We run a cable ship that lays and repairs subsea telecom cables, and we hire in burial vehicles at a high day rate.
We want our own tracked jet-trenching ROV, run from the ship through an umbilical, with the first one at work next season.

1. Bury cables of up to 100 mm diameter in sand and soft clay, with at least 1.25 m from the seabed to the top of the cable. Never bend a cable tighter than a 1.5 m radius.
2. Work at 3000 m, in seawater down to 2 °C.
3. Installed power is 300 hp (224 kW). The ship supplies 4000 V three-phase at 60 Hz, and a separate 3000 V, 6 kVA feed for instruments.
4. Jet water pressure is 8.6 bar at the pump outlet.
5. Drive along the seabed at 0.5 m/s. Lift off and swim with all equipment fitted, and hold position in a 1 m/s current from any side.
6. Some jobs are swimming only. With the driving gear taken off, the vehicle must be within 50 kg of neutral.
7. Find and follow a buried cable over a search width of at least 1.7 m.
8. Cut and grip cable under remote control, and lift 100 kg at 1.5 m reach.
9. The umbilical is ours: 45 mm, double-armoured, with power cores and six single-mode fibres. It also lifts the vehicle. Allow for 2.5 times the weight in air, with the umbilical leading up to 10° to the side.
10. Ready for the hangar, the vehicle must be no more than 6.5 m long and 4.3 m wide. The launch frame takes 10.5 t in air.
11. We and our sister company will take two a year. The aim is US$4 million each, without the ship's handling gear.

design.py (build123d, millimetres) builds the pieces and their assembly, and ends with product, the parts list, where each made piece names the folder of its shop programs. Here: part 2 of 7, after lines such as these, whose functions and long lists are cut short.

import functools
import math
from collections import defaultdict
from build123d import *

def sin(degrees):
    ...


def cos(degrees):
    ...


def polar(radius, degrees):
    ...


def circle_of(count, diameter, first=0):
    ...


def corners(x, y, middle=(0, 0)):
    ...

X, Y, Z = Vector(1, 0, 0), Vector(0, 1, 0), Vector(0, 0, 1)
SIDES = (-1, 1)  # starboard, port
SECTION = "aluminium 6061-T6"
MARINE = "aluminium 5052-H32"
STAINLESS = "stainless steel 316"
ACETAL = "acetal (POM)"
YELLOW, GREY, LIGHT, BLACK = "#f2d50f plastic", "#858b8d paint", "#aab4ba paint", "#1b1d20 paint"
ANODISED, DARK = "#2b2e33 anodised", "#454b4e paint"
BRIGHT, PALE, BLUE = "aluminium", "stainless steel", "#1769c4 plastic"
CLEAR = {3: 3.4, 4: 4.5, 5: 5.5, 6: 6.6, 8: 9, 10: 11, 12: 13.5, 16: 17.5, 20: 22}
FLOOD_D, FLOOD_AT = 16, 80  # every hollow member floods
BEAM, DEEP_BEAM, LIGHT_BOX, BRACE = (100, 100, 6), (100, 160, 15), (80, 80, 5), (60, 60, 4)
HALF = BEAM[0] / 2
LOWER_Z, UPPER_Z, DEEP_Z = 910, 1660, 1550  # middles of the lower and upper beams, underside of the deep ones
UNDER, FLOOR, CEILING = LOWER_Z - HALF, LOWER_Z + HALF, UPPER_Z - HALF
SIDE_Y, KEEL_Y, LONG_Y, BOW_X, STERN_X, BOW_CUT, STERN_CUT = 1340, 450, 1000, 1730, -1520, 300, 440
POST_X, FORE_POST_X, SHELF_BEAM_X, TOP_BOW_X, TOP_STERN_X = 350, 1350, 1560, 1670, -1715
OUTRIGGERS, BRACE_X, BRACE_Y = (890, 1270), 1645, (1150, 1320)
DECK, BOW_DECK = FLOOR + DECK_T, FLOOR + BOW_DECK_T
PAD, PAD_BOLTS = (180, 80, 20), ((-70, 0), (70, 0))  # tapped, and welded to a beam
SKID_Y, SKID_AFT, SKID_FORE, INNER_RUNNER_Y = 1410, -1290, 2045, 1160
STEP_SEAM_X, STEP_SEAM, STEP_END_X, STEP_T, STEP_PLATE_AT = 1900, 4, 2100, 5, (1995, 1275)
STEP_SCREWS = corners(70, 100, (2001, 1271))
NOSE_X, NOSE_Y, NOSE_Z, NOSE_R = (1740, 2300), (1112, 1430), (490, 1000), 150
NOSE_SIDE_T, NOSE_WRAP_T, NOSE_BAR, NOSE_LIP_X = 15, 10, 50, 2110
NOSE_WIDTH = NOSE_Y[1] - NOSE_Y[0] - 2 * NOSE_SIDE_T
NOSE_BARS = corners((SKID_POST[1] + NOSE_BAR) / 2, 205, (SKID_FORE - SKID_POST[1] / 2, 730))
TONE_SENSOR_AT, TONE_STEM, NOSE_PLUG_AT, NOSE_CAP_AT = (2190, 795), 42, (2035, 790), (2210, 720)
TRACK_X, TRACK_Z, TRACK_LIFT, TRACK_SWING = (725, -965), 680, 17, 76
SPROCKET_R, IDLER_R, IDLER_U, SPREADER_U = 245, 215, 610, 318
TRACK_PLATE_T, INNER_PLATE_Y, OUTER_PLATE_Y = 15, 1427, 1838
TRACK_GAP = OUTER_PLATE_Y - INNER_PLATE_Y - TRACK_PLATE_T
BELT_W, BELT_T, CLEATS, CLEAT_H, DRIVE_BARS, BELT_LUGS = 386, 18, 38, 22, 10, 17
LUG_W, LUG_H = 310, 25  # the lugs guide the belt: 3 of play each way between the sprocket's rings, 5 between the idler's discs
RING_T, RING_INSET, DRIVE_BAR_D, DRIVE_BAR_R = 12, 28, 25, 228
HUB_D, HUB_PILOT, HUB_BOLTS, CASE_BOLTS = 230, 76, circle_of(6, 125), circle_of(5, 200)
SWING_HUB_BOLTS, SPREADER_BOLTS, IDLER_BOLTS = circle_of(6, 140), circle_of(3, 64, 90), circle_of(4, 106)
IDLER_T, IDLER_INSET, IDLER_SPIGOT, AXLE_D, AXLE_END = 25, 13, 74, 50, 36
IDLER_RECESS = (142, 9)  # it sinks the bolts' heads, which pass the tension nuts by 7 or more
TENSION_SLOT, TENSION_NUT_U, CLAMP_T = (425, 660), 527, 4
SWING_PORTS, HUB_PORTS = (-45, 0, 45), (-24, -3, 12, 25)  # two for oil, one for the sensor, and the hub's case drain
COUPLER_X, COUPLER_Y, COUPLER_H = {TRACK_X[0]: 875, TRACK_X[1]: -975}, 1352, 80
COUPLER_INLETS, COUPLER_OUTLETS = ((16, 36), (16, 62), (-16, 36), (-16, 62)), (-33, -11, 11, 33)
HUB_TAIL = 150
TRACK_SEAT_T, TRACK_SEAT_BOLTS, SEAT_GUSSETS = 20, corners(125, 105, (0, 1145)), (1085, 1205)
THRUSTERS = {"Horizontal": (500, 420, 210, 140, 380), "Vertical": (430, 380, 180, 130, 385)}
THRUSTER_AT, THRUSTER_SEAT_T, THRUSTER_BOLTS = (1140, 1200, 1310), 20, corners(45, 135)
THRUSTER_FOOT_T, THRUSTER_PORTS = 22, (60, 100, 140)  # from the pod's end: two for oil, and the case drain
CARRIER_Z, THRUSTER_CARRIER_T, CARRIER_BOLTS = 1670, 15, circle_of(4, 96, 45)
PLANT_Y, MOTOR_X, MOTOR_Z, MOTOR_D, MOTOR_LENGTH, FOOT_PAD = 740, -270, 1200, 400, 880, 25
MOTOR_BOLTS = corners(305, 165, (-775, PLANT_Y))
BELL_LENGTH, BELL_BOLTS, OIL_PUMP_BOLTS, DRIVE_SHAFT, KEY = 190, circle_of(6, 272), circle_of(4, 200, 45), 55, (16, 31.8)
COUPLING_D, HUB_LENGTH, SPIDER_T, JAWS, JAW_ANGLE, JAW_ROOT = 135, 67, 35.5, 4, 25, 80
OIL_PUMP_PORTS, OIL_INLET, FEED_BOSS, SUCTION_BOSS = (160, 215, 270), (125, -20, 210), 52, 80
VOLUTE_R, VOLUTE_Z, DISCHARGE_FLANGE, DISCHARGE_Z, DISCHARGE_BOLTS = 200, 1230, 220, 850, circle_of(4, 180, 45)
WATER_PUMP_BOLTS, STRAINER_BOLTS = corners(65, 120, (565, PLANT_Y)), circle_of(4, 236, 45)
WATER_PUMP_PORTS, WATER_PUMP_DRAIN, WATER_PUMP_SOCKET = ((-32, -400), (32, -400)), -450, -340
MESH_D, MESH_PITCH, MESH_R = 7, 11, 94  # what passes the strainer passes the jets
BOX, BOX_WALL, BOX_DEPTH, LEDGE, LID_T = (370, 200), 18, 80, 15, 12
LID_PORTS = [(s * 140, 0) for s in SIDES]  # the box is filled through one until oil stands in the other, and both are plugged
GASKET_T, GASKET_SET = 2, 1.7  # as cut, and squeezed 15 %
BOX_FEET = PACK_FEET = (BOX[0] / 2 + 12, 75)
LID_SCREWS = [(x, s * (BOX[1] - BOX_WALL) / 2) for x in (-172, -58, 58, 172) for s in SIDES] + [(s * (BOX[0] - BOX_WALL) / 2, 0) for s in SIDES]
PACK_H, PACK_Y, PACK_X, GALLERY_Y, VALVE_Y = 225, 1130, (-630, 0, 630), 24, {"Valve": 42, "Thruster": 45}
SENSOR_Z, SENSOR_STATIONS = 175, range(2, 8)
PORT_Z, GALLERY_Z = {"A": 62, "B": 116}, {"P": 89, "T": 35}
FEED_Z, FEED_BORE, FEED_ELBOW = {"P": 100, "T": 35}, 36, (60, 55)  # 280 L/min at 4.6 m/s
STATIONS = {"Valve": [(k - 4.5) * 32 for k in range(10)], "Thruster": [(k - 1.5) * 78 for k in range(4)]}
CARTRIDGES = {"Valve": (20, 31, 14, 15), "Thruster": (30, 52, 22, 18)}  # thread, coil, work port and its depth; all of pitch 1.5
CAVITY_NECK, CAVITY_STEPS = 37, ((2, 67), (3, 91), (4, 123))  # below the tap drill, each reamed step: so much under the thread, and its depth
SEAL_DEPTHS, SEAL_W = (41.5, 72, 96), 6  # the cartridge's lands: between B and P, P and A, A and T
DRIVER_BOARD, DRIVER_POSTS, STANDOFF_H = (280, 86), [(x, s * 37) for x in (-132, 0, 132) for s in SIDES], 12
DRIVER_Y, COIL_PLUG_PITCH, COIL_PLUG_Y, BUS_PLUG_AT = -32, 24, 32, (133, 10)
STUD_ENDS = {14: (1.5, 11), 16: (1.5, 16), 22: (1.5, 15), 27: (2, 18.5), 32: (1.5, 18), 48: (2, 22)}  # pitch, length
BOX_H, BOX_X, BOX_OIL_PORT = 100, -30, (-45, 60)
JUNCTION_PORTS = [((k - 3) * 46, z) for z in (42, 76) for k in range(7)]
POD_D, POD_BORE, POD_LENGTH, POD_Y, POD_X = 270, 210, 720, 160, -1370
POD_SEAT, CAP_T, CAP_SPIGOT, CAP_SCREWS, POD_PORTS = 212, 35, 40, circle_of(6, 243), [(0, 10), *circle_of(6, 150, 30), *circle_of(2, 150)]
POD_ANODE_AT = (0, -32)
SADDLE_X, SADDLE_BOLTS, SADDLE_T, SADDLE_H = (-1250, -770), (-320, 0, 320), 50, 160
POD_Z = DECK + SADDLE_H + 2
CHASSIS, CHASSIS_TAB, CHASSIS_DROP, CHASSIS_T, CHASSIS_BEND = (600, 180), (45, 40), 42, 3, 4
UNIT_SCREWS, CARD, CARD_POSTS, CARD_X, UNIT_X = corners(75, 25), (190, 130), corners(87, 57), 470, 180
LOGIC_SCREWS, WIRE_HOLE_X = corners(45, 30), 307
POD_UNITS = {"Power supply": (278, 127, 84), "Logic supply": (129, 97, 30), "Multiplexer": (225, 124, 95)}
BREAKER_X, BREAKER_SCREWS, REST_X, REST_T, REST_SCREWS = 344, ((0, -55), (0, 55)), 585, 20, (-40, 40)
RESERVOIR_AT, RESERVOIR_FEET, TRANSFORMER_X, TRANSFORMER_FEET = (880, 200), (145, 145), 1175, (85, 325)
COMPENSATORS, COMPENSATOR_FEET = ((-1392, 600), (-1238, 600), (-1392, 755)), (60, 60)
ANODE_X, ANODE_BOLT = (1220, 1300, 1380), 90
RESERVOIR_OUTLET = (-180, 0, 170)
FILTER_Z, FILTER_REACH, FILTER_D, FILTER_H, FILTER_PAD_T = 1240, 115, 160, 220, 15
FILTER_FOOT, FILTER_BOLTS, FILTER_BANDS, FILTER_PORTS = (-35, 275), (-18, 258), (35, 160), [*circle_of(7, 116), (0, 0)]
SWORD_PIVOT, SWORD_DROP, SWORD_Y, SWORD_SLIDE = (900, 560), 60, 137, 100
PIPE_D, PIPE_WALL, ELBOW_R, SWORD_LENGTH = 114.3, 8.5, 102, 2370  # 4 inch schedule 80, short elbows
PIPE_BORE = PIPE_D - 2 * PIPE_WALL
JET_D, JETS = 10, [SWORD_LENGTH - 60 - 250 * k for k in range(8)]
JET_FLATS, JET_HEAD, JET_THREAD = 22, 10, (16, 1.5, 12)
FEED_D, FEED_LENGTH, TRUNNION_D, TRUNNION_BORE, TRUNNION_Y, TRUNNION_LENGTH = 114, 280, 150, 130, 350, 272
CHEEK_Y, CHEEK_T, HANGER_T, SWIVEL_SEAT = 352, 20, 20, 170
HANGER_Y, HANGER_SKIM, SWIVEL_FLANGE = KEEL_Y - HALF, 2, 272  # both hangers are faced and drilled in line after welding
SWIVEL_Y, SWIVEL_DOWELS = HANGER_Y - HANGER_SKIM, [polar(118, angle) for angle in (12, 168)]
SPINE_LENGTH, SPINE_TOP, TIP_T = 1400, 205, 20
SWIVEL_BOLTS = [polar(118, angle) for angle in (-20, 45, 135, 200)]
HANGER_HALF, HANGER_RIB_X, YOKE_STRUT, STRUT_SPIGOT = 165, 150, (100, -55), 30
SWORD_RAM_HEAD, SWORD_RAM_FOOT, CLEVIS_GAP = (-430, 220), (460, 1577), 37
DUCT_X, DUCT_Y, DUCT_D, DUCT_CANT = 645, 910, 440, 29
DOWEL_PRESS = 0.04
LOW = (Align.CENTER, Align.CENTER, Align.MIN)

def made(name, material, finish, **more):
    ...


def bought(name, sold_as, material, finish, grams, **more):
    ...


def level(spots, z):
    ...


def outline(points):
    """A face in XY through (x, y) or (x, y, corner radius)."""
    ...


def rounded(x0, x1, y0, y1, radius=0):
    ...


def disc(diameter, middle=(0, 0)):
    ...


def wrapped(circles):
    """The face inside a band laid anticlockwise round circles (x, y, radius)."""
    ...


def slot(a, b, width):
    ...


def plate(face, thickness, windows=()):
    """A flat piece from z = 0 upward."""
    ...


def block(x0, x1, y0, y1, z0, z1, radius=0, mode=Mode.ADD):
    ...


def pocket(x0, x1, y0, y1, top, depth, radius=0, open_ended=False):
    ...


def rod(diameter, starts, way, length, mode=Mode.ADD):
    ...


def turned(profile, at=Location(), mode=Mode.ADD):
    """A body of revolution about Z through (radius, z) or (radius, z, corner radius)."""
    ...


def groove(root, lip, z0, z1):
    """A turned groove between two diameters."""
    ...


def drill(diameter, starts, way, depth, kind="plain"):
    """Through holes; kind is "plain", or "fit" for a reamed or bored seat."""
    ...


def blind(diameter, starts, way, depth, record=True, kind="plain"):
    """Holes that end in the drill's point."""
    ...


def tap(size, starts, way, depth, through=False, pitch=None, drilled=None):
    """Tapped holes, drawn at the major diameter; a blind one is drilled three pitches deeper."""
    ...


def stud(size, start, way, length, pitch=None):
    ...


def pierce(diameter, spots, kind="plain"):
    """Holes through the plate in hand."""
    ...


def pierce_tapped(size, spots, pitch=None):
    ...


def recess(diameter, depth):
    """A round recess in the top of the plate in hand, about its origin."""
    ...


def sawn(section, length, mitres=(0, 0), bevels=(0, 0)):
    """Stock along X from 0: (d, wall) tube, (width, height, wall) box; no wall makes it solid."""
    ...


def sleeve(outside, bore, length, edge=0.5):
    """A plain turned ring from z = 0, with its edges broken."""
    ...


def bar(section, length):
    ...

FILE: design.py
def nose_outline(inset=0):
    (x0, x1), (z0, z1) = NOSE_X, NOSE_Z
    return outline([(x0, z0 + inset), (x1 - inset, z0 + inset, NOSE_R - inset), (x1 - inset, z1 - inset, NOSE_R - inset), (x0, z1 - inset)])


def nose_side(sensors):
    with BuildPart() as side:
        plate(nose_outline(), NOSE_SIDE_T)
        pierce(CLEAR[10], NOSE_BARS)
        if sensors:
            pierce(CLEAR[20], [TONE_SENSOR_AT])
            pierce_tapped(8, [NOSE_PLUG_AT, NOSE_CAP_AT])
    return side.part


@made("Outer nose side", "PP", "#17191b plastic")
def make_outer_nose_side():
    return nose_side(True)


@made("Inner nose side", "PP", "#17191b plastic")
def make_inner_nose_side():
    return nose_side(False)


@made("Nose wrap", "PP", "#17191b plastic")
def make_nose_wrap():
    """A sheet bent hot over a form, open below for the posts."""
    with BuildPart() as wrap:
        extrude(nose_outline(), amount=NOSE_WIDTH, dir=Z)
        extrude([nose_outline(NOSE_WRAP_T), rounded(NOSE_X[0], NOSE_LIP_X, NOSE_Z[0], NOSE_Z[0] + 50)], amount=NOSE_WIDTH, dir=Z, mode=Mode.SUBTRACT)
        tap(6, [(x, NOSE_Z[1], y - NOSE_Y[0] - NOSE_SIDE_T) for x, y in STEP_SCREWS], -Y, NOSE_WRAP_T, through=True)
    return wrap.part


STEP_Y = (NOSE_Y[0] + 5, NOSE_Y[1] - 5)


@made("Nose step", "PP", "#9fabb5 plastic")
def make_nose_step():
    with BuildPart() as step:
        plate(rounded(STEP_SEAM_X + STEP_SEAM / 2, STEP_END_X, *STEP_Y, 10), STEP_T)
        pierce(CLEAR[6], STEP_SCREWS)
    return step.part


@made("Step tail", "PP", "#9fabb5 plastic")
def make_step_tail():
    (inner, outer), seam = STEP_Y, STEP_SEAM_X - STEP_SEAM / 2
    with BuildPart() as tail:
        plate(outline([(NOSE_X[0], inner, 10), (seam, inner, 10), (seam, outer, 3), (NOSE_X[0], 1230, 20)]), STEP_T)
    return tail.part


@made("Step plate", "PP", "#9fabb5 plastic")
def make_step_plate():
    with BuildPart() as cover:
        plate(rounded(-25, 25, -50, 50, 6), STEP_T)
    return cover.part


def screwed_cap(diameter, height, thread, stem):
    with BuildPart() as cap:
        turned([(0, 0), (diameter / 2, 0), (diameter / 2, height, min(height / 2, 14)), (0, height)])
        stud(thread, (0, 0, 0), -Z, stem)
    return cap.part


@bought("Tone sensor", "three-axis cable tone sensor, 3000 m, 24 V 1 W, M20 stem", "polyurethane", "#e8d41c plastic", 450)
def make_tone_sensor():
    return screwed_cap(76, 55, 20, TONE_STEM)


@bought("Nose plug", "blanking cap, 70 across, M8 stud", "polyurethane", "#e8d41c plastic", 50)
def make_nose_plug():
    with BuildPart() as plug:
        add(screwed_cap(70, 10, 8, 16))
        rod(30, [(0, 0, 10)], -Z, 3, Mode.SUBTRACT)
    return plug.part


@bought("Nose cap", "blanking cap, 60 across, 20 high, M8 stud", "polyurethane", "#7d8183 plastic", 70)
def make_nose_cap():
    return screwed_cap(60, 20, 8, 16)


# ---------------------------------------------------------------- tracks


@made("Track seat", MARINE, GREY)
def make_track_seat():
    with BuildPart() as seat:
        plate(rounded(-170, 170, 980, SKID_Y - LIGHT_BOX[0] - 15, 20), TRACK_SEAT_T)
        pierce_tapped(16, TRACK_SEAT_BOLTS)
    return seat.part


@made("Seat gusset", MARINE, GREY)
def make_seat_gusset():
    with BuildPart() as gusset:
        plate(outline([(HALF, 0), (160, 0), (160, 20), (HALF + 20, 85), (HALF, 85)]), TRACK_SEAT_T)
    return gusset.part


TRACK_ACTUATOR = "helical rotary actuator, 10.5 kN m at 210 bar, 90 degrees, foot mount, hollow splined shaft, with bearings, load-holding valves and angle sensor"


@bought("Track actuator", TRACK_ACTUATOR, STAINLESS, ANODISED, 46000)
def make_track_actuator():
    """Z points outboard from the module's inner plate, Y up."""
    foot, shift = UNDER - TRACK_SEAT_T - TRACK_Z, -INNER_PLATE_Y
    with BuildPart() as body:
        turned([(0, 1000 + shift), (95, 1000 + shift, 10), (95, -34), (50.05, -34), (50.05, -300), (0, -300)])
        block(-160, 160, foot - 20, foot, 1005 + shift, 1285 + shift)
        block(-50, 50, 60, foot, 1005 + shift, 1285 + shift)
        drill(CLEAR[16], [(x, foot, y + shift) for x, y in TRACK_SEAT_BOLTS], -Y, 20)
        rod(26, [(x, 0, 1000 + shift) for x in SWING_PORTS], -Z, 25)
    return body.part


@bought("Track actuator shaft", TRACK_ACTUATOR, STAINLESS, PALE, 19000)
def make_track_actuator_shaft():
    with BuildPart() as shaft:
        bore, floor = HUB_PILOT / 2 + 0.05, TRACK_PLATE_T - HUB_TAIL - 2
        turned([(0, -299), (50, -299), (50, -33), (90, -33), (90, -1), (89, 0), (bore + 1, 0), (bore, -1), (bore, floor), (0, floor)])
        tap(16, level(SWING_HUB_BOLTS, 0), -Z, 33, through=True)
    return shaft.part


def track_plate(bolts, size):
    edge = [(-155, -70, 70), (-120, 100, 70), (140, 145, 40), (380, 165, 25), (415, 105, 20), (720, 105, 70), (720, -72, 70), (410, -58, 200), (60, -140, 150)]
    half = (AXLE_END + 1) / 2
    windows = [rounded(*TENSION_SLOT, -half, half, 4), slot((150, -30), (190, -5), 44), disc(30, (230, 95)), disc(30, (330, 115))]
    with BuildPart() as side:
        plate(outline(edge), TRACK_PLATE_T, windows)
        pierce(HUB_PILOT + 0.4, [(0, 0)])
        pierce(CLEAR[size], bolts)
        pierce(CLEAR[12], [(SPREADER_U + u, v) for u, v in SPREADER_BOLTS])
    return side.part


@made("Inner track plate", STAINLESS, "#b4b1a6 paint")
def make_inner_track_plate():
    return track_plate(SWING_HUB_BOLTS, 16)


@made("Outer track plate", STAINLESS, "#b4b1a6 paint")
def make_outer_track_plate():
    return track_plate(HUB_BOLTS, 12)


@made("Tension nut", STAINLESS, PALE)
def make_tension_nut():
    half = (AXLE_END + 1) / 2
    with BuildPart() as nut:
        plate(rounded(-half, half, -12, 12, 1), 20)
        pierce_tapped(12, [(0, 0)])
    return nut.part


@made("Track spreader", SECTION, ANODISED)
def make_track_spreader():
    with BuildPart() as spreader:
        sawn((100, 0), TRACK_GAP)
        for x, way in ((0, X), (TRACK_GAP, -X)):
            tap(12, [(x, u, v) for u, v in SPREADER_BOLTS], way, 28)
    return spreader.part


@made("Idler axle", STAINLESS, PALE)
def make_idler_axle():
    r, end, journal = (AXLE_D - 0.2) / 2, AXLE_END / 2, TRACK_PLATE_T - 1
    with BuildPart() as axle:
        half = [(end - 1, -journal), (end, 1 - journal), (end, 0), (r - 1, 0), (r, 1)]
        turned([(0, -journal), *half, *[(x, TRACK_GAP - z) for x, z in reversed(half)], (0, TRACK_GAP + journal)])
        for z, way in ((-journal, Z), (TRACK_GAP + journal, -Z)):
            tap(16, [(0, 0, z)], way, 30)
    return axle.part


@made("Axle clamp", STAINLESS, PALE)
def make_axle_clamp():
    with BuildPart() as clamp:
        plate(disc(70), CLAMP_T)
        pierce(CLEAR[16], [(0, 0)])
    return clamp.part


@made("Idler hub", ACETAL, "#e8e6df plastic")
def make_idler_hub():
    """It runs on the axle, lubricated by the sea."""
    bore, spigot, shoulder = AXLE_D / 2, (IDLER_SPIGOT - 0.2) / 2, IDLER_INSET + IDLER_T
    with BuildPart() as hub:
        half = [(bore, 2), (bore + 1, 1), (spigot - 1, 1), (spigot, 2), (spigot, shoulder), (65, shoulder)]
        turned([*half, *[(x, TRACK_GAP - z) for x, z in reversed(half)]])
        for z, way in ((shoulder, Z), (TRACK_GAP - shoulder, -Z)):
            tap(10, level(IDLER_BOLTS, z), way, 28)
    return hub.part


@made("Idler disc", "HDPE", BLUE)
def make_idler_disc():
    with BuildPart() as wheel:
        plate(disc(2 * IDLER_R), IDLER_T, [disc(44, at) for at in circle_of(8, 340, 22.5)] + [disc(IDLER_SPIGOT)])
        recess(*IDLER_RECESS)
        floor = IDLER_T - IDLER_RECESS[1]
        drill(CLEAR[10], level(IDLER_BOLTS, floor), -Z, floor)
    return wheel.part


def sprocket_ring(bore, hub_r, bolts=()):
    rim, spoke = SPROCKET_R - 34, 11
    with BuildSketch() as gaps:
        Circle(rim)
        Circle(hub_r, mode=Mode.SUBTRACT)
        with PolarLocations(SPROCKET_R / 2, DRIVE_BARS):
            Rectangle(SPROCKET_R, 2 * spoke, mode=Mode.SUBTRACT)
        fillet(gaps.vertices(), 10)
    with BuildPart() as ring:
        plate(disc(2 * SPROCKET_R), RING_T, [*gaps.faces(), disc(bore)])
        if bolts:
            pierce(CLEAR[10], bolts)
    return ring.part


@made("Outer sprocket ring", STAINLESS, PALE)
def make_outer_sprocket_ring():
    return sprocket_ring(168, 120, CASE_BOLTS)


@made("Inner sprocket ring", STAINLESS, PALE)
def make_inner_sprocket_ring():
    return sprocket_ring(HUB_D + 0.5, 140)


@made("Drive bar", STAINLESS, PALE)
def make_drive_bar():
    return bar((DRIVE_BAR_D, 0), TRACK_GAP - 2 * (RING_INSET + RING_T))


HUB_MOTOR = "radial piston hub motor, 630 cm3, 1.9 kN m at 210 bar, fixed shaft with splined tail, with face seals, counterbalance valves, case drain and pulse pickup"


@bought("Hub motor shaft", HUB_MOTOR, STAINLESS, PALE, 21000)
def make_hub_motor_shaft():
    """Z points outboard from the inner plate's outer face. Its tail carries the module in the actuator's shaft; the spline is drawn plain."""
    pilot, top = HUB_PILOT / 2, TRACK_GAP + TRACK_PLATE_T
    with BuildPart() as shaft:
        turned([(0, -HUB_TAIL), (pilot - 1, -HUB_TAIL), (pilot, 1 - HUB_TAIL), (pilot, 0), (45, 0), (45, TRACK_GAP - 26), (80, TRACK_GAP - 26), (80, TRACK_GAP), (pilot, TRACK_GAP), (pilot, top - 1), (pilot - 1, top), (0, top)])
        tap(12, level(HUB_BOLTS, TRACK_GAP), -Z, 26, through=True)
        block(-35, 35, -14, 14, top - 1, top + 26, 6)  # port block
    return shaft.part


@bought("Hub motor case", HUB_MOTOR, "cast iron", ANODISED, 32000)
def make_hub_motor_case():
    r, face = HUB_D / 2, TRACK_GAP - RING_INSET - RING_T
    with BuildPart() as case:
        turned([(45.05, 20), (r - 4, 20), (r, 24), (r, 70), (r - 20, 90), (r - 20, face - 110), (r, face - 90), (r, face), (83.8, face), (83.8, face + 13), (45.05, face + 13)])
        tap(10, level(CASE_BOLTS, face), -Z, 22)
    return case.part


@bought("Track belt", "rubber track belt 386 x 2723, steel cord, 38 cleats, 17 drive lugs 310 wide", "rubber NR", "#17181a rubber", 37500)
def make_track_belt():
    loop = lambda more: wrapped([(0, 0, SPROCKET_R + more), (IDLER_U, 0, IDLER_R + more)])
    path = loop(BELT_T / 2).outer_wire()

    def tooth(share, root, tip, start, end):
        at, along = path.position_at(share), path.tangent_at(share)
        out = along.cross(Z)
        return outline([tuple(at + along * a + out * b)[:2] for a, b in ((-root, start), (root, start), (tip, end), (-tip, end))])

    with BuildPart() as belt:
        extrude(loop(BELT_T), amount=BELT_W, dir=Z)
        extrude(loop(0), amount=BELT_W, dir=Z, mode=Mode.SUBTRACT)
        extrude([tooth(k / CLEATS, 22, 12, 0, BELT_T / 2 + CLEAT_H) for k in range(CLEATS)], amount=BELT_W, dir=Z)
        # The lugs that lie between the sprocket's bars are left out
        shares = [k / BELT_LUGS for k in range(BELT_LUGS) if path.position_at(k / BELT_LUGS).X > 160]
        extrude([tooth(share, 30, 15, 0, -BELT_T / 2 - LUG_H).moved(Pos(0, 0, (BELT_W - LUG_W) / 2)) for share in shares], amount=LUG_W, dir=Z)
    return belt.part


@bought("Track coupler", "bulkhead multi-coupler, subsea: two ways 210 bar, a drain and a sensor's plug", STAINLESS, PALE, 3200)
def make_track_coupler():
    """The lines come in from -X and leave upward."""
    with BuildPart() as coupler:
        block(-PAD[0] / 2, PAD[0] / 2, -32, 32, 0, 10, 8)
        block(-44, 44, -30, 30, 10, COUPLER_H, 4)
        rod(20, [(-44, y, z) for y, z in COUPLER_INLETS], -X, 10)
        rod(20, [(x, 0, COUPLER_H) for x in COUPLER_OUTLETS], Z, 24)
        drill(CLEAR[12], level(PAD_BOLTS, 10), -Z, 10)
    return coupler.part


# ---------------------------------------------------------------- thrusters: Z runs from the nozzle to the pod


def struts(kind):
    """Their tips are let into the nozzle."""
    outside, _, length, pod, _ = THRUSTERS[kind]
    tip, half = outside / 2 - 7, length / 2
    strut = outline([(pod / 2 - 20, half - 20), (tip, half - 60), (tip, half - 18), (tip - 40, half - 18), (pod / 2 - 20, half + 50)])
    return [Rot(0, 0, angle) * Plane.XZ.location * strut for angle in (0, 120, 240)]


def nozzle(kind):
    outside, propeller, length, *_ = THRUSTERS[kind]
    r, bore, half = outside / 2, propeller / 2 + 3, length / 2
    with BuildPart() as part:
        turned([(bore + 4, -half), (r - 8, -half), (r, -half + 50), (r, half, 6), (r - 14, half, 4), (bore, half - 50), (bore, -20)])
        extrude(struts(kind), amount=7, both=True, mode=Mode.SUBTRACT)
    return part.part


def thruster_pod(kind):
    outside, _, length, pod, end = THRUSTERS[kind]
    r, half = pod / 2, length / 2
    with BuildPart() as part:
        turned([(20.05, 42), (48, 42), (r, 90), (r, end - 130), (r - 6, end - 130), (r - 6, end - 20), (r, end - 20), (r, end, 3), (0, end), (0, 220), (20.05, 220)])
        extrude(struts(kind), amount=7, both=True)
        if kind == "Horizontal":
            top = CEILING - THRUSTER_SEAT_T - THRUSTER_AT[2]
            block(top - THRUSTER_FOOT_T, top, -62, 62, -half - 50, half + 80)
            block(outside / 2, top, -62, 62, -85, half)
            block(r - 20, top, -14, 14, half + 2, half + 80)
            drill(CLEAR[12], [(top, y, z) for y, z in THRUSTER_BOLTS], -X, THRUSTER_FOOT_T)
        else:
            tap(10, level(CARRIER_BOLTS, end), -Z, 20)
        rod(30, [(0, 0, end - z) for z in THRUSTER_PORTS], -X, r + 20)
    return part.part


def propeller(kind):
    tip = THRUSTERS[kind][1] / 2
    with BuildPart() as blade:
        sections = []
        for radius, chord, pitch in ((30, 80, 48), (0.55 * tip, 0.62 * tip, 27), (tip, 0.85 * tip, 17)):
            section = Plane(origin=(radius, 0, -5), x_dir=(0, cos(pitch), sin(pitch)), z_dir=X)
            sections.append(section.location * outline([(-chord / 2, 0), (0, -5), (chord / 2, 0), (0, 5)]))
        loft(sections)
        Cylinder(tip, 200, mode=Mode.INTERSECT)
    with BuildPart() as part:
        turned([(0, -95), (22, -95, 12), (48, -45), (48, 41), (20, 41), (20, 219), (0, 219)])
        with PolarLocations(0, 4):
            add(blade.part)
    return part.part


THRUSTER = {k: f"hydraulic thruster {THRUSTERS[k][1]}, piston motor in a pod that its case drain keeps full and compensated, {thrust} kN at 210 bar" for k, thrust in (("Horizontal", 3.9), ("Vertical", 2.6))}


@bought("Horizontal thruster pod", THRUSTER["Horizontal"], SECTION, "#70777a paint", 30000)
def make_horizontal_thruster_pod():
    return thruster_pod("Horizontal")


@bought("Horizontal nozzle", THRUSTER["Horizontal"], "polyurethane", "#1670c8 plastic", 9500)
def make_horizontal_nozzle():
    return nozzle("Horizontal")


@bought("Horizontal propeller", THRUSTER["Horizontal"], STAINLESS, PALE, 9000)
def make_horizontal_propeller():
    return propeller("Horizontal")


@bought("Vertical thruster pod", THRUSTER["Vertical"], SECTION, "#70777a paint", 23000)
def make_vertical_thruster_pod():
    return thruster_pod("Vertical")


@bought("Vertical nozzle", THRUSTER["Vertical"], "polyurethane", "#1670c8 plastic", 5000)
def make_vertical_nozzle():
    return nozzle("Vertical")


@bought("Vertical propeller", THRUSTER["Vertical"], STAINLESS, PALE, 8000)
def make_vertical_propeller():
    return propeller("Vertical")


def thruster_bolts():
    """Under the fore port seat, where the pod points forward and inboard."""
    return [(THRUSTER_AT[0] + (z + y) * cos(45), THRUSTER_AT[1] + (y - z) * sin(45)) for y, z in THRUSTER_BOLTS]


@made("Thruster seat", MARINE, GREY)
def make_thruster_seat():
    """The thruster is bolted to it from below; the outriggers drain through it."""
    with BuildPart() as seat:
        plate(rounded(OUTRIGGERS[0] - 30, OUTRIGGERS[1] + 30, LONG_Y, SIDE_Y + 10, 15), THRUSTER_SEAT_T)
        pierce_tapped(12, thruster_bolts())
        pierce(FLOOD_D + 4, [(x, SIDE_Y + HALF - FLOOD_AT) for x in OUTRIGGERS])
    return seat.part


@made("Thruster carrier", MARINE, GREY)
def make_thruster_carrier():
    near, far = POST_X + HALF - DUCT_X, OUTRIGGERS[0] - HALF - DUCT_X
    edge = [(near, 28), (-70, 70, 30), (70, 70, 30), (far, 28)]
    with BuildPart() as carrier:
        plate(outline([*[(p[0], -p[1] - 12 * (len(p) == 2), *p[2:]) for p in edge], *reversed(edge)]), THRUSTER_CARRIER_T)
        pierce(CLEAR[10], CARRIER_BOLTS)
    return carrier.part


# ---------------------------------------------------------------- power units: Z runs forward from the motor's face, Y up

MOTOR = "oil-filled subsea induction motor, 4000 V 3 phase 60 Hz, 112 kW, 21 A, 1800 rpm, with winding and water sensors"
OIL_PUMP = "variable axial piston pump, 160 cm3, 210 bar, pressure control manifold, 2.5 inch inlets on both sides with one blanked, ISO 3019-2 flange 160 B4"


def keyed_shaft(z0, z1):
    rod(DRIVE_SHAFT - 0.04, [(0, 0, z0)], Z, z1 - z0)
    block(0, KEY[1] - 0.3, 0.02 - KEY[0] / 2, KEY[0] / 2 - 0.02, z0 + 4, z1 - 4)


@bought("Motor", MOTOR, SECTION, ANODISED, 390000)
def make_motor():
    r, foot = MOTOR_D / 2, DECK - MOTOR_Z
    with BuildPart() as motor:
        turned([(0, -MOTOR_LENGTH), (r, -MOTOR_LENGTH, 25), (r, 60 - MOTOR_LENGTH), (r - 12, 60 - MOTOR_LENGTH), (r - 12, -60), (r, -60), (r, 0, 12), (99.95, 0), (99.95, 5), (35.05, 5), (35.05, -140), (111, -140), (111, -700), (35.05, -700), (35.05, -799.2), (0, -799.2)])
        for x, _ in MOTOR_BOLTS[::2]:
            block(-195, 195, foot, foot + FOOT_PAD, x - MOTOR_X - 35, x - MOTOR_X + 35)
            block(-110, 110, foot, -125, x - MOTOR_X - 35, x - MOTOR_X + 35)
        drill(CLEAR[16], [(y - PLANT_Y, foot + FOOT_PAD, x - MOTOR_X) for x, y in MOTOR_BOLTS], -Y, FOOT_PAD)
        tap(12, level(BELL_BOLTS, 0), -Z, 24)
        block(-70, 70, 150, r + 70, -720, -560, 15)  # terminal box
        rod(40, [(0, r + 32, -560)], Z, 30)
        rod(22, [(0, r + 32, -720)], -Z, 20)
    return motor.part


@bought("Motor rotor", MOTOR, STAINLESS, PALE, 160000)
def make_motor_rotor():
    with BuildPart() as rotor:
        rod(70, [(0, 0, -799)], Z, 809)
        rod(220, [(0, 0, -699.8)], Z, 559.6)
        keyed_shaft(10, 94)
    return rotor.part


@made("Bell housing", SECTION, ANODISED)
def make_bell_housing():
    with BuildPart() as bell:
        turned([(100, 0.5), (100.5, 0), (147, 0), (148, 1), (148, 19), (147, 20), (118, 20), (118, BELL_LENGTH - 1), (117, BELL_LENGTH), (80.5, BELL_LENGTH), (80, BELL_LENGTH - 0.5), (80, 7), (100, 7)])
        drill(CLEAR[12], level(BELL_BOLTS, 20), -Z, 20)
        tap(16, level(OIL_PUMP_BOLTS, BELL_LENGTH), -Z, 30)
        for s in SIDES:
            drill(FLOOD_D, [(0, s * 118, BELL_LENGTH / 2)], Y * -s, 40)
    return bell.part


JAW_COUPLING = "flexible jaw coupling, size 65, 940 N m, peak 1880, bores 55 with keyways and set screws, takes 0.4 mm and 1 degree"


def jaws(first, angle, count):
    """Sectors of the ring in which the jaws and the spider lie."""
    with BuildSketch() as sectors:
        with PolarLocations(0, count, first):
            add(outline([(0, 0), polar(COUPLING_D, -angle / 2), polar(COUPLING_D, angle / 2)]))
        Circle(COUPLING_D / 2, mode=Mode.INTERSECT)
        Circle(JAW_ROOT / 2, mode=Mode.SUBTRACT)
    return sectors.sketch


@bought("Coupling", JAW_COUPLING, STAINLESS, PALE, 7400)
def make_coupling():
    """One of its two hubs; the other is turned over, and its jaws fall between these."""
    with BuildPart() as coupling:
        add(sleeve(COUPLING_D, DRIVE_SHAFT, HUB_LENGTH, 1))
        extrude(jaws(90 / JAWS, JAW_ANGLE, JAWS).moved(Pos(0, 0, HUB_LENGTH - 1)), amount=SPIDER_T - 2, dir=Z)
        block(0, KEY[1], -KEY[0] / 2, KEY[0] / 2, 0, HUB_LENGTH, mode=Mode.SUBTRACT)  # DIN 6885
    return coupling.part


@bought("Coupling spider", JAW_COUPLING, "polyurethane", "#b8281e plastic", 190)
def make_coupling_spider():
    with BuildPart() as spider:
        plate(disc(JAW_ROOT), SPIDER_T, [disc(66)])
        extrude(jaws(0, 180 / JAWS - JAW_ANGLE, 2 * JAWS), amount=SPIDER_T, dir=Z)
    return spider.part


@bought("Oil pump", OIL_PUMP, "ductile iron", "#30343a paint", 74000)
def make_oil_pump():
    face = BELL_LENGTH
    with BuildPart() as pump:
        block(-96, 96, -96, 96, face, face + 24, 22)
        turned([(0, face - 8), (79.95, face - 8), (79.95, face + 24), (78, face + 24), (78, face + 95), (0, face + 95)])
        block(-105, 105, -100, 100, face + 95, face + 330, 40)
        block(-50, 50, 90, 145, face + 130, face + 300, 8)  # control manifold
        rod(70.1, [(0, 0, face - 8)], Z, 260, Mode.SUBTRACT)
        rod(132, [(0, 0, face + 130)], Z, 100, Mode.SUBTRACT)
        drill(CLEAR[16], level(OIL_PUMP_BOLTS, face + 24), -Z, 24)
        for s in SIDES:
            rod(SUCTION_BOSS, [(s * 100, OIL_INLET[1], face + OIL_INLET[2])], X * s, OIL_INLET[0] - 100)
        for diameter, z in zip((36, FEED_BOSS, FEED_BOSS), OIL_PUMP_PORTS):  # the case drain, and two outlets
            rod(diameter, [(0, 145, face + z)], Y, 18)
        rod(20, [(0, 125, face + 130)], -Z, 16)
    return pump.part


@bought("Oil pump shaft", OIL_PUMP, STAINLESS, PALE, 16000)
def make_oil_pump_shaft():
    with BuildPart() as shaft:
        rod(70, [(0, 0, BELL_LENGTH - 10)], Z, 261.9)
        rod(130, [(0, 0, BELL_LENGTH + 130.1)], Z, 99.8)  # the barrel with its pistons
        keyed_shaft(96, BELL_LENGTH - 10)
    return shaft.part


# ---------------------------------------------------------------- water pumps: Z runs forward from the volute, Y up

WATER_PUMP = "single-stage jetting pump, 2650 L/min at 8.6 bar, with 67 kW variable hydraulic motor, case drain, speed pickup and proportional valve 24 V 0.8 A that shuts without current, DN100 PN16 outlet"
INLET_Z = 240


@bought("Water pump", WATER_PUMP, "aluminium A356", "#22282c paint", 118000)
def make_water_pump():
    r, foot, outlet = VOLUTE_R, DECK - VOLUTE_Z, DISCHARGE_Z - VOLUTE_Z
    with BuildPart() as pump:
        turned([(0, -480), (78, -480, 15), (78, -300), (100, -300), (100, -280), (85, -280), (85, -110), (130, -70), (r, -70, 50), (r, 70, 50), (110, 70), (95, 110), (95, 150), (112, INLET_Z - 20), (132, INLET_Z - 20), (132, INLET_Z), (0, INLET_Z)])
        rod(126, [(0, 0, 0)], -Y, -outlet)
        rod(DISCHARGE_FLANGE, [(0, outlet, 0)], Y, 20)
        block(-145, 145, foot, foot + FOOT_PAD, -430, -240)
        block(-30, 30, foot, 0, -430, -240)
        rod(FEED_BOSS, [(x, 40, z) for x, z in WATER_PUMP_PORTS], Y, 60)
        rod(22, [(0, 60, z) for z in (WATER_PUMP_DRAIN, WATER_PUMP_SOCKET)], Y, 40)
        turned([(0, -460), (25.05, -460), (25.05, -50), (r - 18, -50, 30), (r - 18, 50, 30), (80, 50), (80, 150), (98, INLET_Z), (0, INLET_Z)], mode=Mode.SUBTRACT)
        rod(PIPE_BORE, [(0, -100, 0)], -Y, -outlet, Mode.SUBTRACT)
        drill(CLEAR[16], [(y - PLANT_Y, foot + FOOT_PAD, x - SWORD_PIVOT[0]) for x, y in WATER_PUMP_BOLTS], -Y, FOOT_PAD)
        tap(16, [(x, outlet, z) for x, z in DISCHARGE_BOLTS], Y, 20, through=True)
        tap(8, level(STRAINER_BOLTS, INLET_Z), -Z, 20, through=True)
    return pump.part


@bought("Impeller", WATER_PUMP, STAINLESS, PALE, 22000)
def make_impeller():
    with BuildPart() as impeller:
        turned([(0, -459), (25, -459), (25, -49), (148, -49), (148, -38), (40, -30), (20, 20), (0, 28)])
        with BuildSketch(Plane.XY.offset(-40)):
            with PolarLocations(0, 6):
                add(outline([(40, -4), (100, 22), (128, 68), (122, 72), (94, 28), (38, 5)]))
        extrude(amount=70)
    return impeller.part


@made("Strainer", STAINLESS, PALE)
def make_strainer():
    rows = range(-10, 11)
    mesh = [((k + row % 2 / 2) * MESH_PITCH, row * MESH_PITCH * sin(60)) for row in rows for k in rows]
    with BuildPart() as strainer:
        plate(disc(264), 4)
        pierce(MESH_D, [at for at in mesh if math.hypot(*at) < MESH_R])
        pierce(CLEAR[8], STRAINER_BOLTS)
    return strainer.part

# ---------------------------------------------------------------- boxes and valve packs


def housing(height):
    """A milled box with a ledge at each end."""
    x, y = BOX[0] / 2, BOX[1] / 2
    block(-x - 24, x + 24, -y, y, 0, height)
    for s in SIDES:
        pocket(*sorted((s * x, s * (x + 24))), -y, y, height, height - LEDGE, open_ended=True)
    pocket(BOX_WALL - x, x - BOX_WALL, BOX_WALL - y, y - BOX_WALL, height, BOX_DEPTH, 15)
    tap(6, level(LID_SCREWS, height), -Z, 14)
    drill(CLEAR[8], level(corners(*BOX_FEET), LEDGE), -Z, LEDGE)


def manifold(kind):
    """The galleries P and T run past the cartridges, and cut a window into each cavity; the work ports A and B enter between them from the other side.

    Each cavity narrows in reamed steps, so that no seal crosses a port on its way in; the drills' cones lead it into its step."""
    (thread, _, port, depth), floor, side, y = CARTRIDGES[kind], PACK_H - BOX_DEPTH, BOX[1] / 2, VALVE_Y[kind]
    with BuildPart() as part:
        housing(PACK_H)
        cavities = [(x, y, floor) for x in STATIONS[kind]]
        tap(thread, cavities, -Z, 17, pitch=1.5, drilled=CAVITY_NECK)
        for under, deep in CAVITY_STEPS:
            blind(thread - under, cavities, -Z, deep, kind="fit")
        ports = [(x, side, z) for x in STATIONS[kind] for z in PORT_Z.values()]
        tap(port, ports, -Y, depth, pitch=1.5)
        blind(port - 7, ports, -Y, side - y - 4)
        for s in SIDES:
            tap(27, [(s * BOX[0] / 2, GALLERY_Y, z) for z in GALLERY_Z.values()], X * -s, 22, pitch=2, drilled=BOX[0] / 2 + 2)
            tap(16, [(s * BOX[0] / 2, DRIVER_Y, floor + 45)], X * -s, BOX_WALL, through=True, pitch=1.5)
        if kind == "Valve":
            tap(16, [(STATIONS[kind][k], side, SENSOR_Z) for k in SENSOR_STATIONS], -Y, BOX_WALL, through=True, pitch=1.5)
        else:  # the pump feeds the middle of its galleries, and they lead on to the other packs
            feeds = [(0, -side, z) for z in FEED_Z.values()]
            tap(48, feeds, Y, 26, pitch=2)
            blind(FEED_BORE, feeds, Y, side + GALLERY_Y - 4)
        tap(3, [(x, DRIVER_Y + y, floor) for x, y in DRIVER_POSTS], -Z, 8)
    return part.part


@made("Valve manifold", SECTION, ANODISED)
def make_valve_manifold():
    return manifold("Valve")


@made("Thruster manifold", SECTION, ANODISED)
def make_thruster_manifold():
    return manifold("Thruster")


def cartridge(kind):
    thread, coil, *_ = CARTRIDGES[kind]
    with BuildPart() as valve:
        rod(thread - 7, [(0, 0, -14)], -Z, 100)
        for (under, _), deep in zip(CAVITY_STEPS, SEAL_DEPTHS):  # each land with its O-ring and back-up rings, as squeezed
            rod(thread - under - 0.02, [(0, 0, SEAL_W / 2 - deep)], -Z, SEAL_W)
        stud(thread, (0, 0, 0), -Z, 14, 1.5)
        turned([(0, 0), (coil / 2, 0), (coil / 2, 66), (8, 66), (8, 74), (0, 74)])
    return valve.part


@bought("Cartridge valve", "4/3 proportional cartridge valve, pressure compensated, 0.2 to 16 L/min, 210 bar, two coils 24 V 0.7 A, M20 x 1.5 with face seal, lands 18, 17 and 16", "steel", "black plastic", 520)
def make_cartridge_valve():
    return cartridge("Valve")


@bought("Proportional valve", "4/3 proportional cartridge valve, 120 L/min, 210 bar, two coils 24 V 0.8 A, M30 x 1.5 with face seal, lands 28, 27 and 26", "steel", "black plastic", 1300)
def make_proportional_valve():
    return cartridge("Thruster")


def box_cover(thickness, windows=()):
    with BuildPart() as cover:
        plate(rounded(-BOX[0] / 2, BOX[0] / 2, -BOX[1] / 2, BOX[1] / 2, 2), thickness, windows)
        pierce(CLEAR[6], LID_SCREWS)
    return cover.part


@made("Box lid", MARINE, ANODISED)
def make_box_lid():
    with BuildPart() as lid:
        add(box_cover(LID_T))
        pierce_tapped(14, LID_PORTS, STUD_ENDS[14][0])
    return lid.part


@made("Box gasket", "rubber NBR", "black rubber")
def make_box_gasket():
    return box_cover(GASKET_T, [rounded(BOX_WALL - BOX[0] / 2, BOX[0] / 2 - BOX_WALL, BOX_WALL - BOX[1] / 2, BOX[1] / 2 - BOX_WALL, 15)])


def circuit_board(size, holes):
    with BuildPart() as board:
        plate(rounded(-size[0] / 2, size[0] / 2, -size[1] / 2, size[1] / 2, 3), 1.6)
        pierce(3.2, holes)
    return board.part


@made("Valve driver board", "FR4", "green")
def make_valve_driver_board():
    return circuit_board(DRIVER_BOARD, DRIVER_POSTS)


def standoff(height):
    with BuildPart() as part:
        with BuildSketch():
            RegularPolygon(2.75, 6, major_radius=False)
        extrude(amount=height)
        stud(3, (0, 0, 0), -Z, 6)
        tap(3, [(0, 0, height)], -Z, 7)
    return part.part


@bought("Standoff", f"board pillar M3, {STANDOFF_H} high, stud and socket, brass", "brass C360", "brass", 2.6)
def make_standoff():
    return standoff(STANDOFF_H)


TERMINAL_SCREWS = [(x, -20) for x in (-120, 120)]
GLANDS, GLAND_Z = {-1: (-110, 0, 110), 1: (-110, 0)}, 60
TERMINATION_OIL_PORT = (110, BOX[1] / 2, GLAND_Z)


@made("Junction box", SECTION, ANODISED)
def make_junction_box():
    with BuildPart() as box:
        housing(BOX_H)
        tap(16, [(x, BOX[1] / 2, z) for x, z in JUNCTION_PORTS], -Y, BOX_WALL, through=True, pitch=1.5)
        for s in SIDES:
            tap(14, [(s * BOX[0] / 2, *BOX_OIL_PORT)], X * -s, BOX_WALL, through=True, pitch=1.5)
        tap(5, level(TERMINAL_SCREWS, BOX_H - BOX_DEPTH), -Z, 10)
    return box.part


@made("Termination box", SECTION, ANODISED)
def make_termination_box():
    with BuildPart() as box:
        housing(BOX_H)
        for s, row in GLANDS.items():
            tap(32, [(x, s * BOX[1] / 2, GLAND_Z) for x in row], Y * -s, BOX_WALL, through=True, pitch=1.5)
        tap(14, [TERMINATION_OIL_PORT], -Y, BOX_WALL, through=True, pitch=1.5)
        tap(5, level(TERMINAL_SCREWS, BOX_H - BOX_DEPTH), -Z, 10)
    return box.part


def terminal_rail(ways, height):
    with BuildPart() as rail:
        block(-130, 130, -22, 22, 0, 6)
        with GridLocations(216 / ways, 0, ways, 1):
            Box(216 / ways - 2, 44, height, align=LOW)
        drill(CLEAR[5], [(x, 0, 6) for x, _ in TERMINAL_SCREWS], -Z, 6)
    return rail.part


@bought("Terminal rail", "terminal rail, 12 blocks of 4 ways, 250 V 20 A, for use in oil", "PA6", "#c9c4b4 plastic", 420)
def make_terminal_rail():
    return terminal_rail(12, 40)


@bought("Power terminals", "terminal block, 9 ways, 5 kV 40 A, for use in oil, with earth stud and fibre splice tray", "bakelite", "#7a3b22 plastic", 1100)
def make_power_terminals():
    return terminal_rail(9, 62)


def fitting(thread, flats, head, nose=0, bore=0):
    """A screw-in fitting with a sealing face at z = 0; oil ports are to ISO 9974-1, where a seal in the hexagon bears on the milled face."""
    pitch, length = STUD_ENDS[thread]
    with BuildPart() as part:
        with BuildSketch():
            RegularPolygon(flats / 2, 6, major_radius=False)
        extrude(amount=head)
        stud(thread, (0, 0, 0), -Z, length, pitch)
        if nose:
            rod(flats - 2, [(0, 0, head)], Z, nose)
        if bore:
            rod(bore, [(0, 0, -length)], Z, length + head + nose, Mode.SUBTRACT)
    return part.part


@bought("Small adapter", "straight adapter M14 x 1.5 to 9/16 JIC, ISO 9974-2 stud with captive face seal, 316", STAINLESS, PALE, 40)
def make_small_adapter():
    return fitting(14, 19, 9, 16, 7)


@bought("Large adapter", "straight adapter M22 x 1.5 to 7/8 JIC, ISO 9974-2 stud with captive face seal, 316", STAINLESS, PALE, 110)
def make_large_adapter():
    return fitting(22, 27, 11, 20, 14)


@bought("Main adapter", "straight adapter M27 x 2 to 1-1/16 JIC, ISO 9974-2 stud with captive face seal, 316", STAINLESS, PALE, 160)
def make_main_adapter():
    return fitting(27, 32, 11, 20, 18)


@bought("Feed elbow", "adapter M48 x 2, ISO 9974-2 stud with captive face seal, with swivel elbow to 1-7/8 JIC, 316", STAINLESS, PALE, 980)
def make_feed_elbow():
    """Its outlet points along X."""
    height, reach = FEED_ELBOW
    with BuildPart() as elbow:
        add(fitting(48, 55, 16, height + 11))
        rod(48, [(0, 0, height)], X, reach)
        rod(FEED_BORE, [(0, 0, height + 19)], -Z, 120, Mode.SUBTRACT)
        rod(FEED_BORE - 1, [(0, 0, height)], X, reach, Mode.SUBTRACT)
    return elbow.part


@bought("Small plug", "screw plug M14 x 1.5, ISO 9974-4, with captive face seal, 316", STAINLESS, PALE, 28)
def make_small_plug():
    return fitting(14, 19, 6)


@bought("Main plug", "screw plug M27 x 2, ISO 9974-4, with captive face seal, 316", STAINLESS, PALE, 130)
def make_main_plug():
    return fitting(27, 32, 8)


@bought("Connector", "keyed wet-mate bulkhead connector, 8 ways 300 V 10 A, 600 bar, M16 x 1.5, hard-anodised aluminium shell, with its plug or dummy", SECTION, "black rubber", 50)
def make_connector():
    return fitting(16, 22, 10, 30)


@bought("Box connector", "keyed bulkhead connector for oil-filled hose, open to the oil, 8 ways 300 V 10 A, M16 x 1.5, hard-anodised aluminium shell, with its plug or dummy", SECTION, "black rubber", 45)
def make_box_connector():
    return fitting(16, 22, 10, 30)


@bought("Fibre penetrator", "optical bulkhead connector, 6 single-mode fibres, 600 bar, M16 x 1.5, hard-anodised aluminium shell, with its plug for oil-filled hose", SECTION, "black rubber", 60)
def make_fibre_penetrator():
    return fitting(16, 22, 10, 30)


@bought("Relief valve", "housing relief valve with vacuum test port, opens outward at 0.7 bar, holds 600 bar, M16 x 1.5, hard-anodised aluminium", SECTION, ANODISED, 30)
def make_relief_valve():
    return fitting(16, 22, 10, 12)


@bought("Power gland", "subsea penetrator for oil-filled hose, 5 kV 40 A, M32 x 1.5, 316", STAINLESS, PALE, 420)
def make_power_gland():
    return fitting(32, 42, 14, 30)


# ---------------------------------------------------------------- pods

POD_GROOVES, POD_O_RING = (-32, -17), (203, 5.5)


@made("Pod tube", SECTION, ANODISED)
def make_pod_tube():
    r, seat, bore = POD_D / 2, POD_SEAT / 2, POD_BORE / 2
    with BuildPart() as tube:
        half = [(bore, CAP_SPIGOT + 3), (seat, CAP_SPIGOT + 2), (seat, 4), (seat + 1.4, 0), (r, 0)]
        turned([*half, *[(x, POD_LENGTH - z) for x, z in reversed(half)]])
        for z, way in ((0, Z), (POD_LENGTH, -Z)):
            tap(8, level(CAP_SCREWS, z), way, 18)
    return tube.part


@made("Pod cap", SECTION, ANODISED)
def make_pod_cap():
    """Its spigot, H8/f7 in the tube, lies below z = 0; Y is up."""
    r, spigot = POD_D / 2, POD_SEAT / 2 - 0.04
    with BuildPart() as cap:
        turned([(0, -CAP_SPIGOT), (spigot - 1, -CAP_SPIGOT), (spigot, 2 - CAP_SPIGOT), (spigot, 0), (r, 0), (r, CAP_T - 2), (r - 2, CAP_T), (0, CAP_T)])
        for z in POD_GROOVES:
            groove(POD_O_RING[0], POD_SEAT + 2, z, z + 7.2)
        drill(CLEAR[8], level(CAP_SCREWS, CAP_T), -Z, CAP_T)
        tap(16, level(POD_PORTS, CAP_T), -Z, 19, pitch=1.5, drilled=CAP_T + CAP_SPIGOT + 6)
        tap(6, [(x, 28 - CHASSIS_DROP, -CAP_SPIGOT) for x in (-30, 30)], Z, 16)
        tap(8, [(*POD_ANODE_AT, CAP_T)], -Z, 15)
    return cap.part


@bought("Pod anode", "zinc button anode, 40 x 36, M8 stud", "zinc", "zinc", 300)
def make_pod_anode():
    return screwed_cap(40, 36, 8, 12)


def chassis_outline(start):
    half = [(start, CHASSIS_TAB[0]), (30, CHASSIS_TAB[0]), (30, CHASSIS[1] / 2, 5), (CHASSIS[0], CHASSIS[1] / 2, 5)]
    return outline([*[(x, -y, *r) for x, y, *r in half], *reversed(half)])


@made("Pod chassis", MARINE, BRIGHT)
def make_pod_chassis():
    """X runs into the pod from the cap; its tab is bent up against the cap."""
    t, start, (half, height) = CHASSIS_T, CHASSIS_T + CHASSIS_BEND + 1, CHASSIS_TAB
    with BuildPart() as chassis:
        plate(chassis_outline(start), t)
        tab = outline([(start, 0), (start, t), (t, t, CHASSIS_BEND), (t, height), (0, height), (0, 0, CHASSIS_BEND + t)])
        extrude(Plane.XZ.location * tab, amount=half, both=True)
        pierce(CLEAR[4], [(UNIT_X + x, y) for x, y in UNIT_SCREWS] + [(BREAKER_X + x, y) for x, y in BREAKER_SCREWS] + [(CARD_X + x, y) for x, y in LOGIC_SCREWS])
        pierce(CLEAR[6], [(REST_X, y) for y in REST_SCREWS])
        pierce(22, [(WIRE_HOLE_X, 0)])
        pierce_tapped(3, [(CARD_X + x, y) for x, y in CARD_POSTS])
        drill(CLEAR[6], [(0, y, 28) for y in (-30, 30)], X, t)
    return chassis.part


@made("Chassis rest", "HDPE", "#e4e4dc plastic")
def make_chassis_rest():
    """The far end of the chassis slides in the tube on it."""
    with BuildPart() as rest:
        plate(disc(POD_BORE - 0.6, (0, CHASSIS_DROP)).intersect(rounded(-80, 80, -POD_BORE, 0)).face(), REST_T)
        tap(6, [(x, 0, REST_T / 2) for x in REST_SCREWS], -Y, 20)
    return rest.part


@bought("Breaker block", "electronic circuit breakers, 12 channels of 1 to 10 A, 24 to 120 V DC, with earth fault monitor and remote reset", "PA6", "#8d949b plastic", 380)
def make_breaker_block():
    with BuildPart() as breakers:
        block(-22, 22, -70, 70, 0, 60, 2)
        tap(4, level(BREAKER_SCREWS, 0), Z, 11)
    return breakers.part


def cased_unit(length, width, height, screws=UNIT_SCREWS):
    with BuildPart() as unit:
        block(-length / 2, length / 2, -width / 2, width / 2, 0, height, 2)
        block(-length / 2, 16 - length / 2, 8 - width / 2, width / 2 - 8, 18, height, mode=Mode.SUBTRACT)  # terminals
        tap(4, level(screws, 0), Z, 6)
    return unit.part


@bought("Power supply", "enclosed power supply 120 V to 24 V 1500 W, 63 A, 278 x 127 x 84, fused", "aluminium", BRIGHT, 3000)
def make_power_supply():
    return cased_unit(*POD_UNITS["Power supply"])


@bought("Logic supply", "enclosed power supply 120 V to 24 V 150 W, 6.3 A, 129 x 97 x 30, fused", "aluminium", BRIGHT, 480)
def make_logic_supply():
    return cased_unit(*POD_UNITS["Logic supply"], LOGIC_SCREWS)


@bought("Multiplexer", "single-mode fibre multiplexer with 8 video and 8 serial channels and gyro for heading, pitch and roll, 24 V 30 W", "aluminium", "black paint", 3400)
def make_multiplexer():
    return cased_unit(*POD_UNITS["Multiplexer"])


@bought("Vehicle computer", "real-time computer card with input and output stack, 24 V 25 W", "FR4", "green", 600)
def make_vehicle_computer():
    with BuildPart() as card:
        add(circuit_board(CARD, CARD_POSTS))
        block(-70, 70, -48, 48, 1.6, 50, 3)
    return card.part


@made("Lamp dimmer board", "FR4", "green")
def make_lamp_dimmer_board():
    return circuit_board(CARD, CARD_POSTS)


@made("Pod saddle", "HDPE", "#e4e4dc plastic")
def make_pod_saddle():
    """Two of them are drawn together round the pods."""
    reach = SADDLE_BOLTS[-1] + 28
    with BuildPart() as saddle:
        plate(rounded(-reach, reach, 0, SADDLE_H), SADDLE_T, [disc(POD_D, (s * POD_Y, POD_Z - DECK)) for s in SIDES])
        drill(CLEAR[12], [(x, 0, SADDLE_T / 2) for x in SADDLE_BOLTS], Y, SADDLE_H)
    return saddle.part


@made("Saddle washer", STAINLESS, PALE)
def make_saddle_washer():
    with BuildPart() as washer:
        plate(disc(44), 3)
        pierce(CLEAR[12], [(0, 0)])
    return washer.part


# ---------------------------------------------------------------- tanks


def tank(feet, size, profile, ports):
    """An upright vessel on a square foot, with ports on top."""
    with BuildPart() as part:
        block(-feet[0] - 15, feet[0] + 15, -feet[1] - 15, feet[1] + 15, 0, 10, 12)
        turned([(0, 10), *profile, (0, profile[-1][1])])
        for diameter, spot in ports:
            rod(diameter, [(*spot, profile[-1][1])], Z, 18)
        drill(CLEAR[size], level(corners(*feet), 10), -Z, 10)
    return part.part


RESERVOIR_H, RESERVOIR_PORTS, COMPENSATOR_H = 470, circle_of(5, 190), 430


@bought("Reservoir", "compensated oil reservoir, 30 L, 0.7 bar, with return filter and level sensor, filled", SECTION, ANODISED, 68000)
def make_reservoir():
    shell = [(160, 10), (160, 220), (170, 220), (170, 260), (160, 260), (160, RESERVOIR_H, 30)]
    with BuildPart() as reservoir:
        add(tank(RESERVOIR_FEET, 10, shell, [*[(FEED_BOSS, at) for at in RESERVOIR_PORTS], (20, (0, 0))]))  # the level sensor's socket is in the middle
        rod(SUCTION_BOSS, [RESERVOIR_OUTLET], X, 40)
    return reservoir.part


DRAIN_FILTER = "case-drain collector with filter, seven inlets, 40 L/min, filled, in its band bracket"


@bought("Drain filter", DRAIN_FILTER, SECTION, "#4b5234 paint", 6500)
def make_drain_filter():
    """X points away from its post."""
    r = FILTER_D / 2
    with BuildPart() as can:
        turned([(0, 0), (r, 0, 16), (r, FILTER_H, 4), (0, FILTER_H)], Pos(FILTER_REACH, 0, 0))
        rod(24, [(FILTER_REACH + x, y, FILTER_H) for x, y in FILTER_PORTS], Z, 16)
    return can.part


@bought("Filter bracket", DRAIN_FILTER, STAINLESS, PALE, 2200)
def make_filter_bracket():
    with BuildPart() as bracket:
        block(0, 8, -35, 35, *FILTER_FOOT)
        for z in FILTER_BANDS:
            block(8, FILTER_REACH, -12, 12, z, z + 25)
            rod(FILTER_D + 6, [(FILTER_REACH, 0, z)], Z, 25)
        rod(FILTER_D, [(FILTER_REACH, 0, 0)], Z, FILTER_H, Mode.SUBTRACT)
        drill(CLEAR[10], [(8, 0, z) for z in FILTER_BOLTS], -X, 8)
    return bracket.part


@made("Filter pad", MARINE, GREY)
def make_filter_pad():
    with BuildPart() as pad:
        plate(rounded(*FILTER_FOOT, -38, 38, 8), FILTER_PAD_T)
        pierce_tapped(10, [(z, 0) for z in FILTER_BOLTS])
    return pad.part


@bought("Compensator", "spring compensator, 2.7 L, 0.5 bar, with level sensor, filled", ACETAL, "#4b5234 plastic", 9000)
def make_compensator():
    return tank(COMPENSATOR_FEET, 8, [(66, 10), (66, 150), (72, 150), (72, 180), (62, 180), (62, COMPENSATOR_H - 30), (70, COMPENSATOR_H - 30), (70, COMPENSATOR_H, 8)], [(20, (x, 0)) for x in (-35, 35)])


@bought("Transformer", "oil-filled subsea transformer, 3000 V to 120 V, 6 kVA, with rectifier, fuses and compensator", SECTION, ANODISED, 135000)
def make_transformer():
    x, y = TRANSFORMER_FEET
    with BuildPart() as transformer:
        block(-x - 25, x + 25, -y - 18, y + 18, 0, 10, 10)
        block(-x - 20, x + 20, 30 - y, y - 30, 10, 380, 20)
        block(-x - 28, x + 28, 22 - y, y - 22, 380, 405, 24)
        rod(40, [(0, at, 405) for at in (-150, 150)], Z, 25)
        drill(CLEAR[10], level(corners(x, y), 10), -Z, 10)
    return transformer.part


@bought("Anode", "bolt-on zinc anode, 3.2 kg", "zinc", "zinc", 3200)
def make_anode():
    with BuildPart() as anode:
        block(-15, 15, -ANODE_BOLT - 14, ANODE_BOLT + 14, 0, 10, 4)
        extrude(rounded(-36, 36, 16 - ANODE_BOLT, ANODE_BOLT - 16, 12), amount=45, taper=8)
        drill(CLEAR[8], [(0, s * ANODE_BOLT, 10) for s in SIDES], -Z, 10)
    return anode.part


# ---------------------------------------------------------------- swords


@made("Sword hanger", MARINE, GREY)
def make_sword_hanger():
    """Its top face is outboard, and is skimmed where the swivel's flange lies."""
    top, shoulder = FLOOR - 15 - SWORD_PIVOT[1], UNDER - 2 - SWORD_PIVOT[1]
    half = [(HANGER_HALF, -70, 15), (HANGER_HALF, shoulder), (110, shoulder, 10), (110, top)]
    with BuildPart() as hanger:
        plate(outline([*half, *[(-x, *rest) for x, *rest in reversed(half)]]), HANGER_T, [slot((0, 0), (0, -100), 180)])
        reach = SWIVEL_FLANGE / 2 + 2
        pocket(-reach, reach, -100, reach, HANGER_T, HANGER_SKIM, 12, open_ended=True)
        pierce_tapped(16, SWIVEL_BOLTS)
        pierce(12 - DOWEL_PRESS, SWIVEL_DOWELS, "fit")
    return hanger.part


@made("Hanger rib", MARINE, GREY)
def make_hanger_rib():
    """Two of them lead the water's thrust on each swivel, 20 kN, into the keel beam."""
    top = UNDER - SWORD_PIVOT[1]
    with BuildPart() as rib:
        plate(outline([(0, -55), (25, -55), (90, top - 80), (90, top), (0, top)]), HANGER_T)
    return rib.part


@made("Sword ram lug", MARINE, GREY)
def make_sword_ram_lug():
    (x, z), face = SWORD_RAM_FOOT, POST_X + HALF
    with BuildPart() as lug:
        plate(outline([(face, DEEP_Z + 15), (x - 20, z - 46, 25), (x + 46, z - 46, 40), (x + 46, z + 50, 30), (face + 25, DEEP_Z + 140), (face, DEEP_Z + 140)]), CHEEK_T)
        pierce(30, [SWORD_RAM_FOOT], "fit")
    return lug.part


@bought("Elbow", "butt-weld elbow, 4 inch schedule 80, short radius, 316L", STAINLESS, PALE, 3600)
def make_elbow():
    """From a mouth on +X to a mouth on +Y; the axes meet at the origin."""
    ring = disc(PIPE_D) - disc(PIPE_BORE)
    with BuildPart() as elbow:
        revolve(Plane.YZ.offset(ELBOW_R).location * ring.face(), Axis((ELBOW_R, ELBOW_R, 0), -Z), 90)
    return elbow.part


@made("Sword", STAINLESS, PALE)
def make_sword():
    """Two like rows of jets, a quarter turn apart: one cuts ahead, one faces the other sword."""
    with BuildPart() as sword:
        sawn((PIPE_D, PIPE_WALL), SWORD_LENGTH)
        for way in (Y, Z):
            tap(JET_THREAD[0], [tuple(X * x + way * (PIPE_D / 2)) for x in JETS], -way, PIPE_WALL + 1, through=True, pitch=JET_THREAD[1])
    return sword.part


@made("Sword tip", STAINLESS, PALE)
def make_sword_tip():
    """With its plug out, the sword is flushed."""
    with BuildPart() as tip:
        plate(disc(PIPE_D - 6), TIP_T)
        tap(27, [(0, 0, TIP_T)], -Z, TIP_T, through=True, pitch=2)
    return tip.part


@made("Jet nozzle", STAINLESS, PALE)
def make_jet_nozzle():
    """Set with thread sealant; sixteen of them pass a pump's 2650 L/min at 8.6 bar."""
    size, pitch, length = JET_THREAD
    with BuildPart() as jet:
        with BuildSketch():
            RegularPolygon(JET_FLATS / 2, 6, major_radius=False)
        extrude(amount=JET_HEAD)
        stud(size, (0, 0, 0), -Z, length, pitch)
        groove(size - 2.2, size + 2, -2.5, 0)
        drill(JET_D, [(0, 0, JET_HEAD)], -Z, JET_HEAD + length)
    return jet.part


FEED_O_RING, SWIVEL_O_RING, LINER_O_RING, BUSH_O_RING = (106, 5), (142, 5), (124, 4), (164, 4)
SLEEVE_SEAL, SLEEVE_GROOVE = 15, 5.4  # behind each sleeve, from its wet end


@made("Feed pipe", STAINLESS, PALE)
def make_feed_pipe():
    r, bore = FEED_D / 2 - 0.1, PIPE_BORE / 2
    with BuildPart() as pipe:
        turned([(bore, 0), (r, 0), (r, FEED_LENGTH - 3), (r - 1, FEED_LENGTH), (bore, FEED_LENGTH)])
        groove(FEED_O_RING[0], FEED_D + 2, FEED_LENGTH - 20, FEED_LENGTH - 13.4)
    return pipe.part
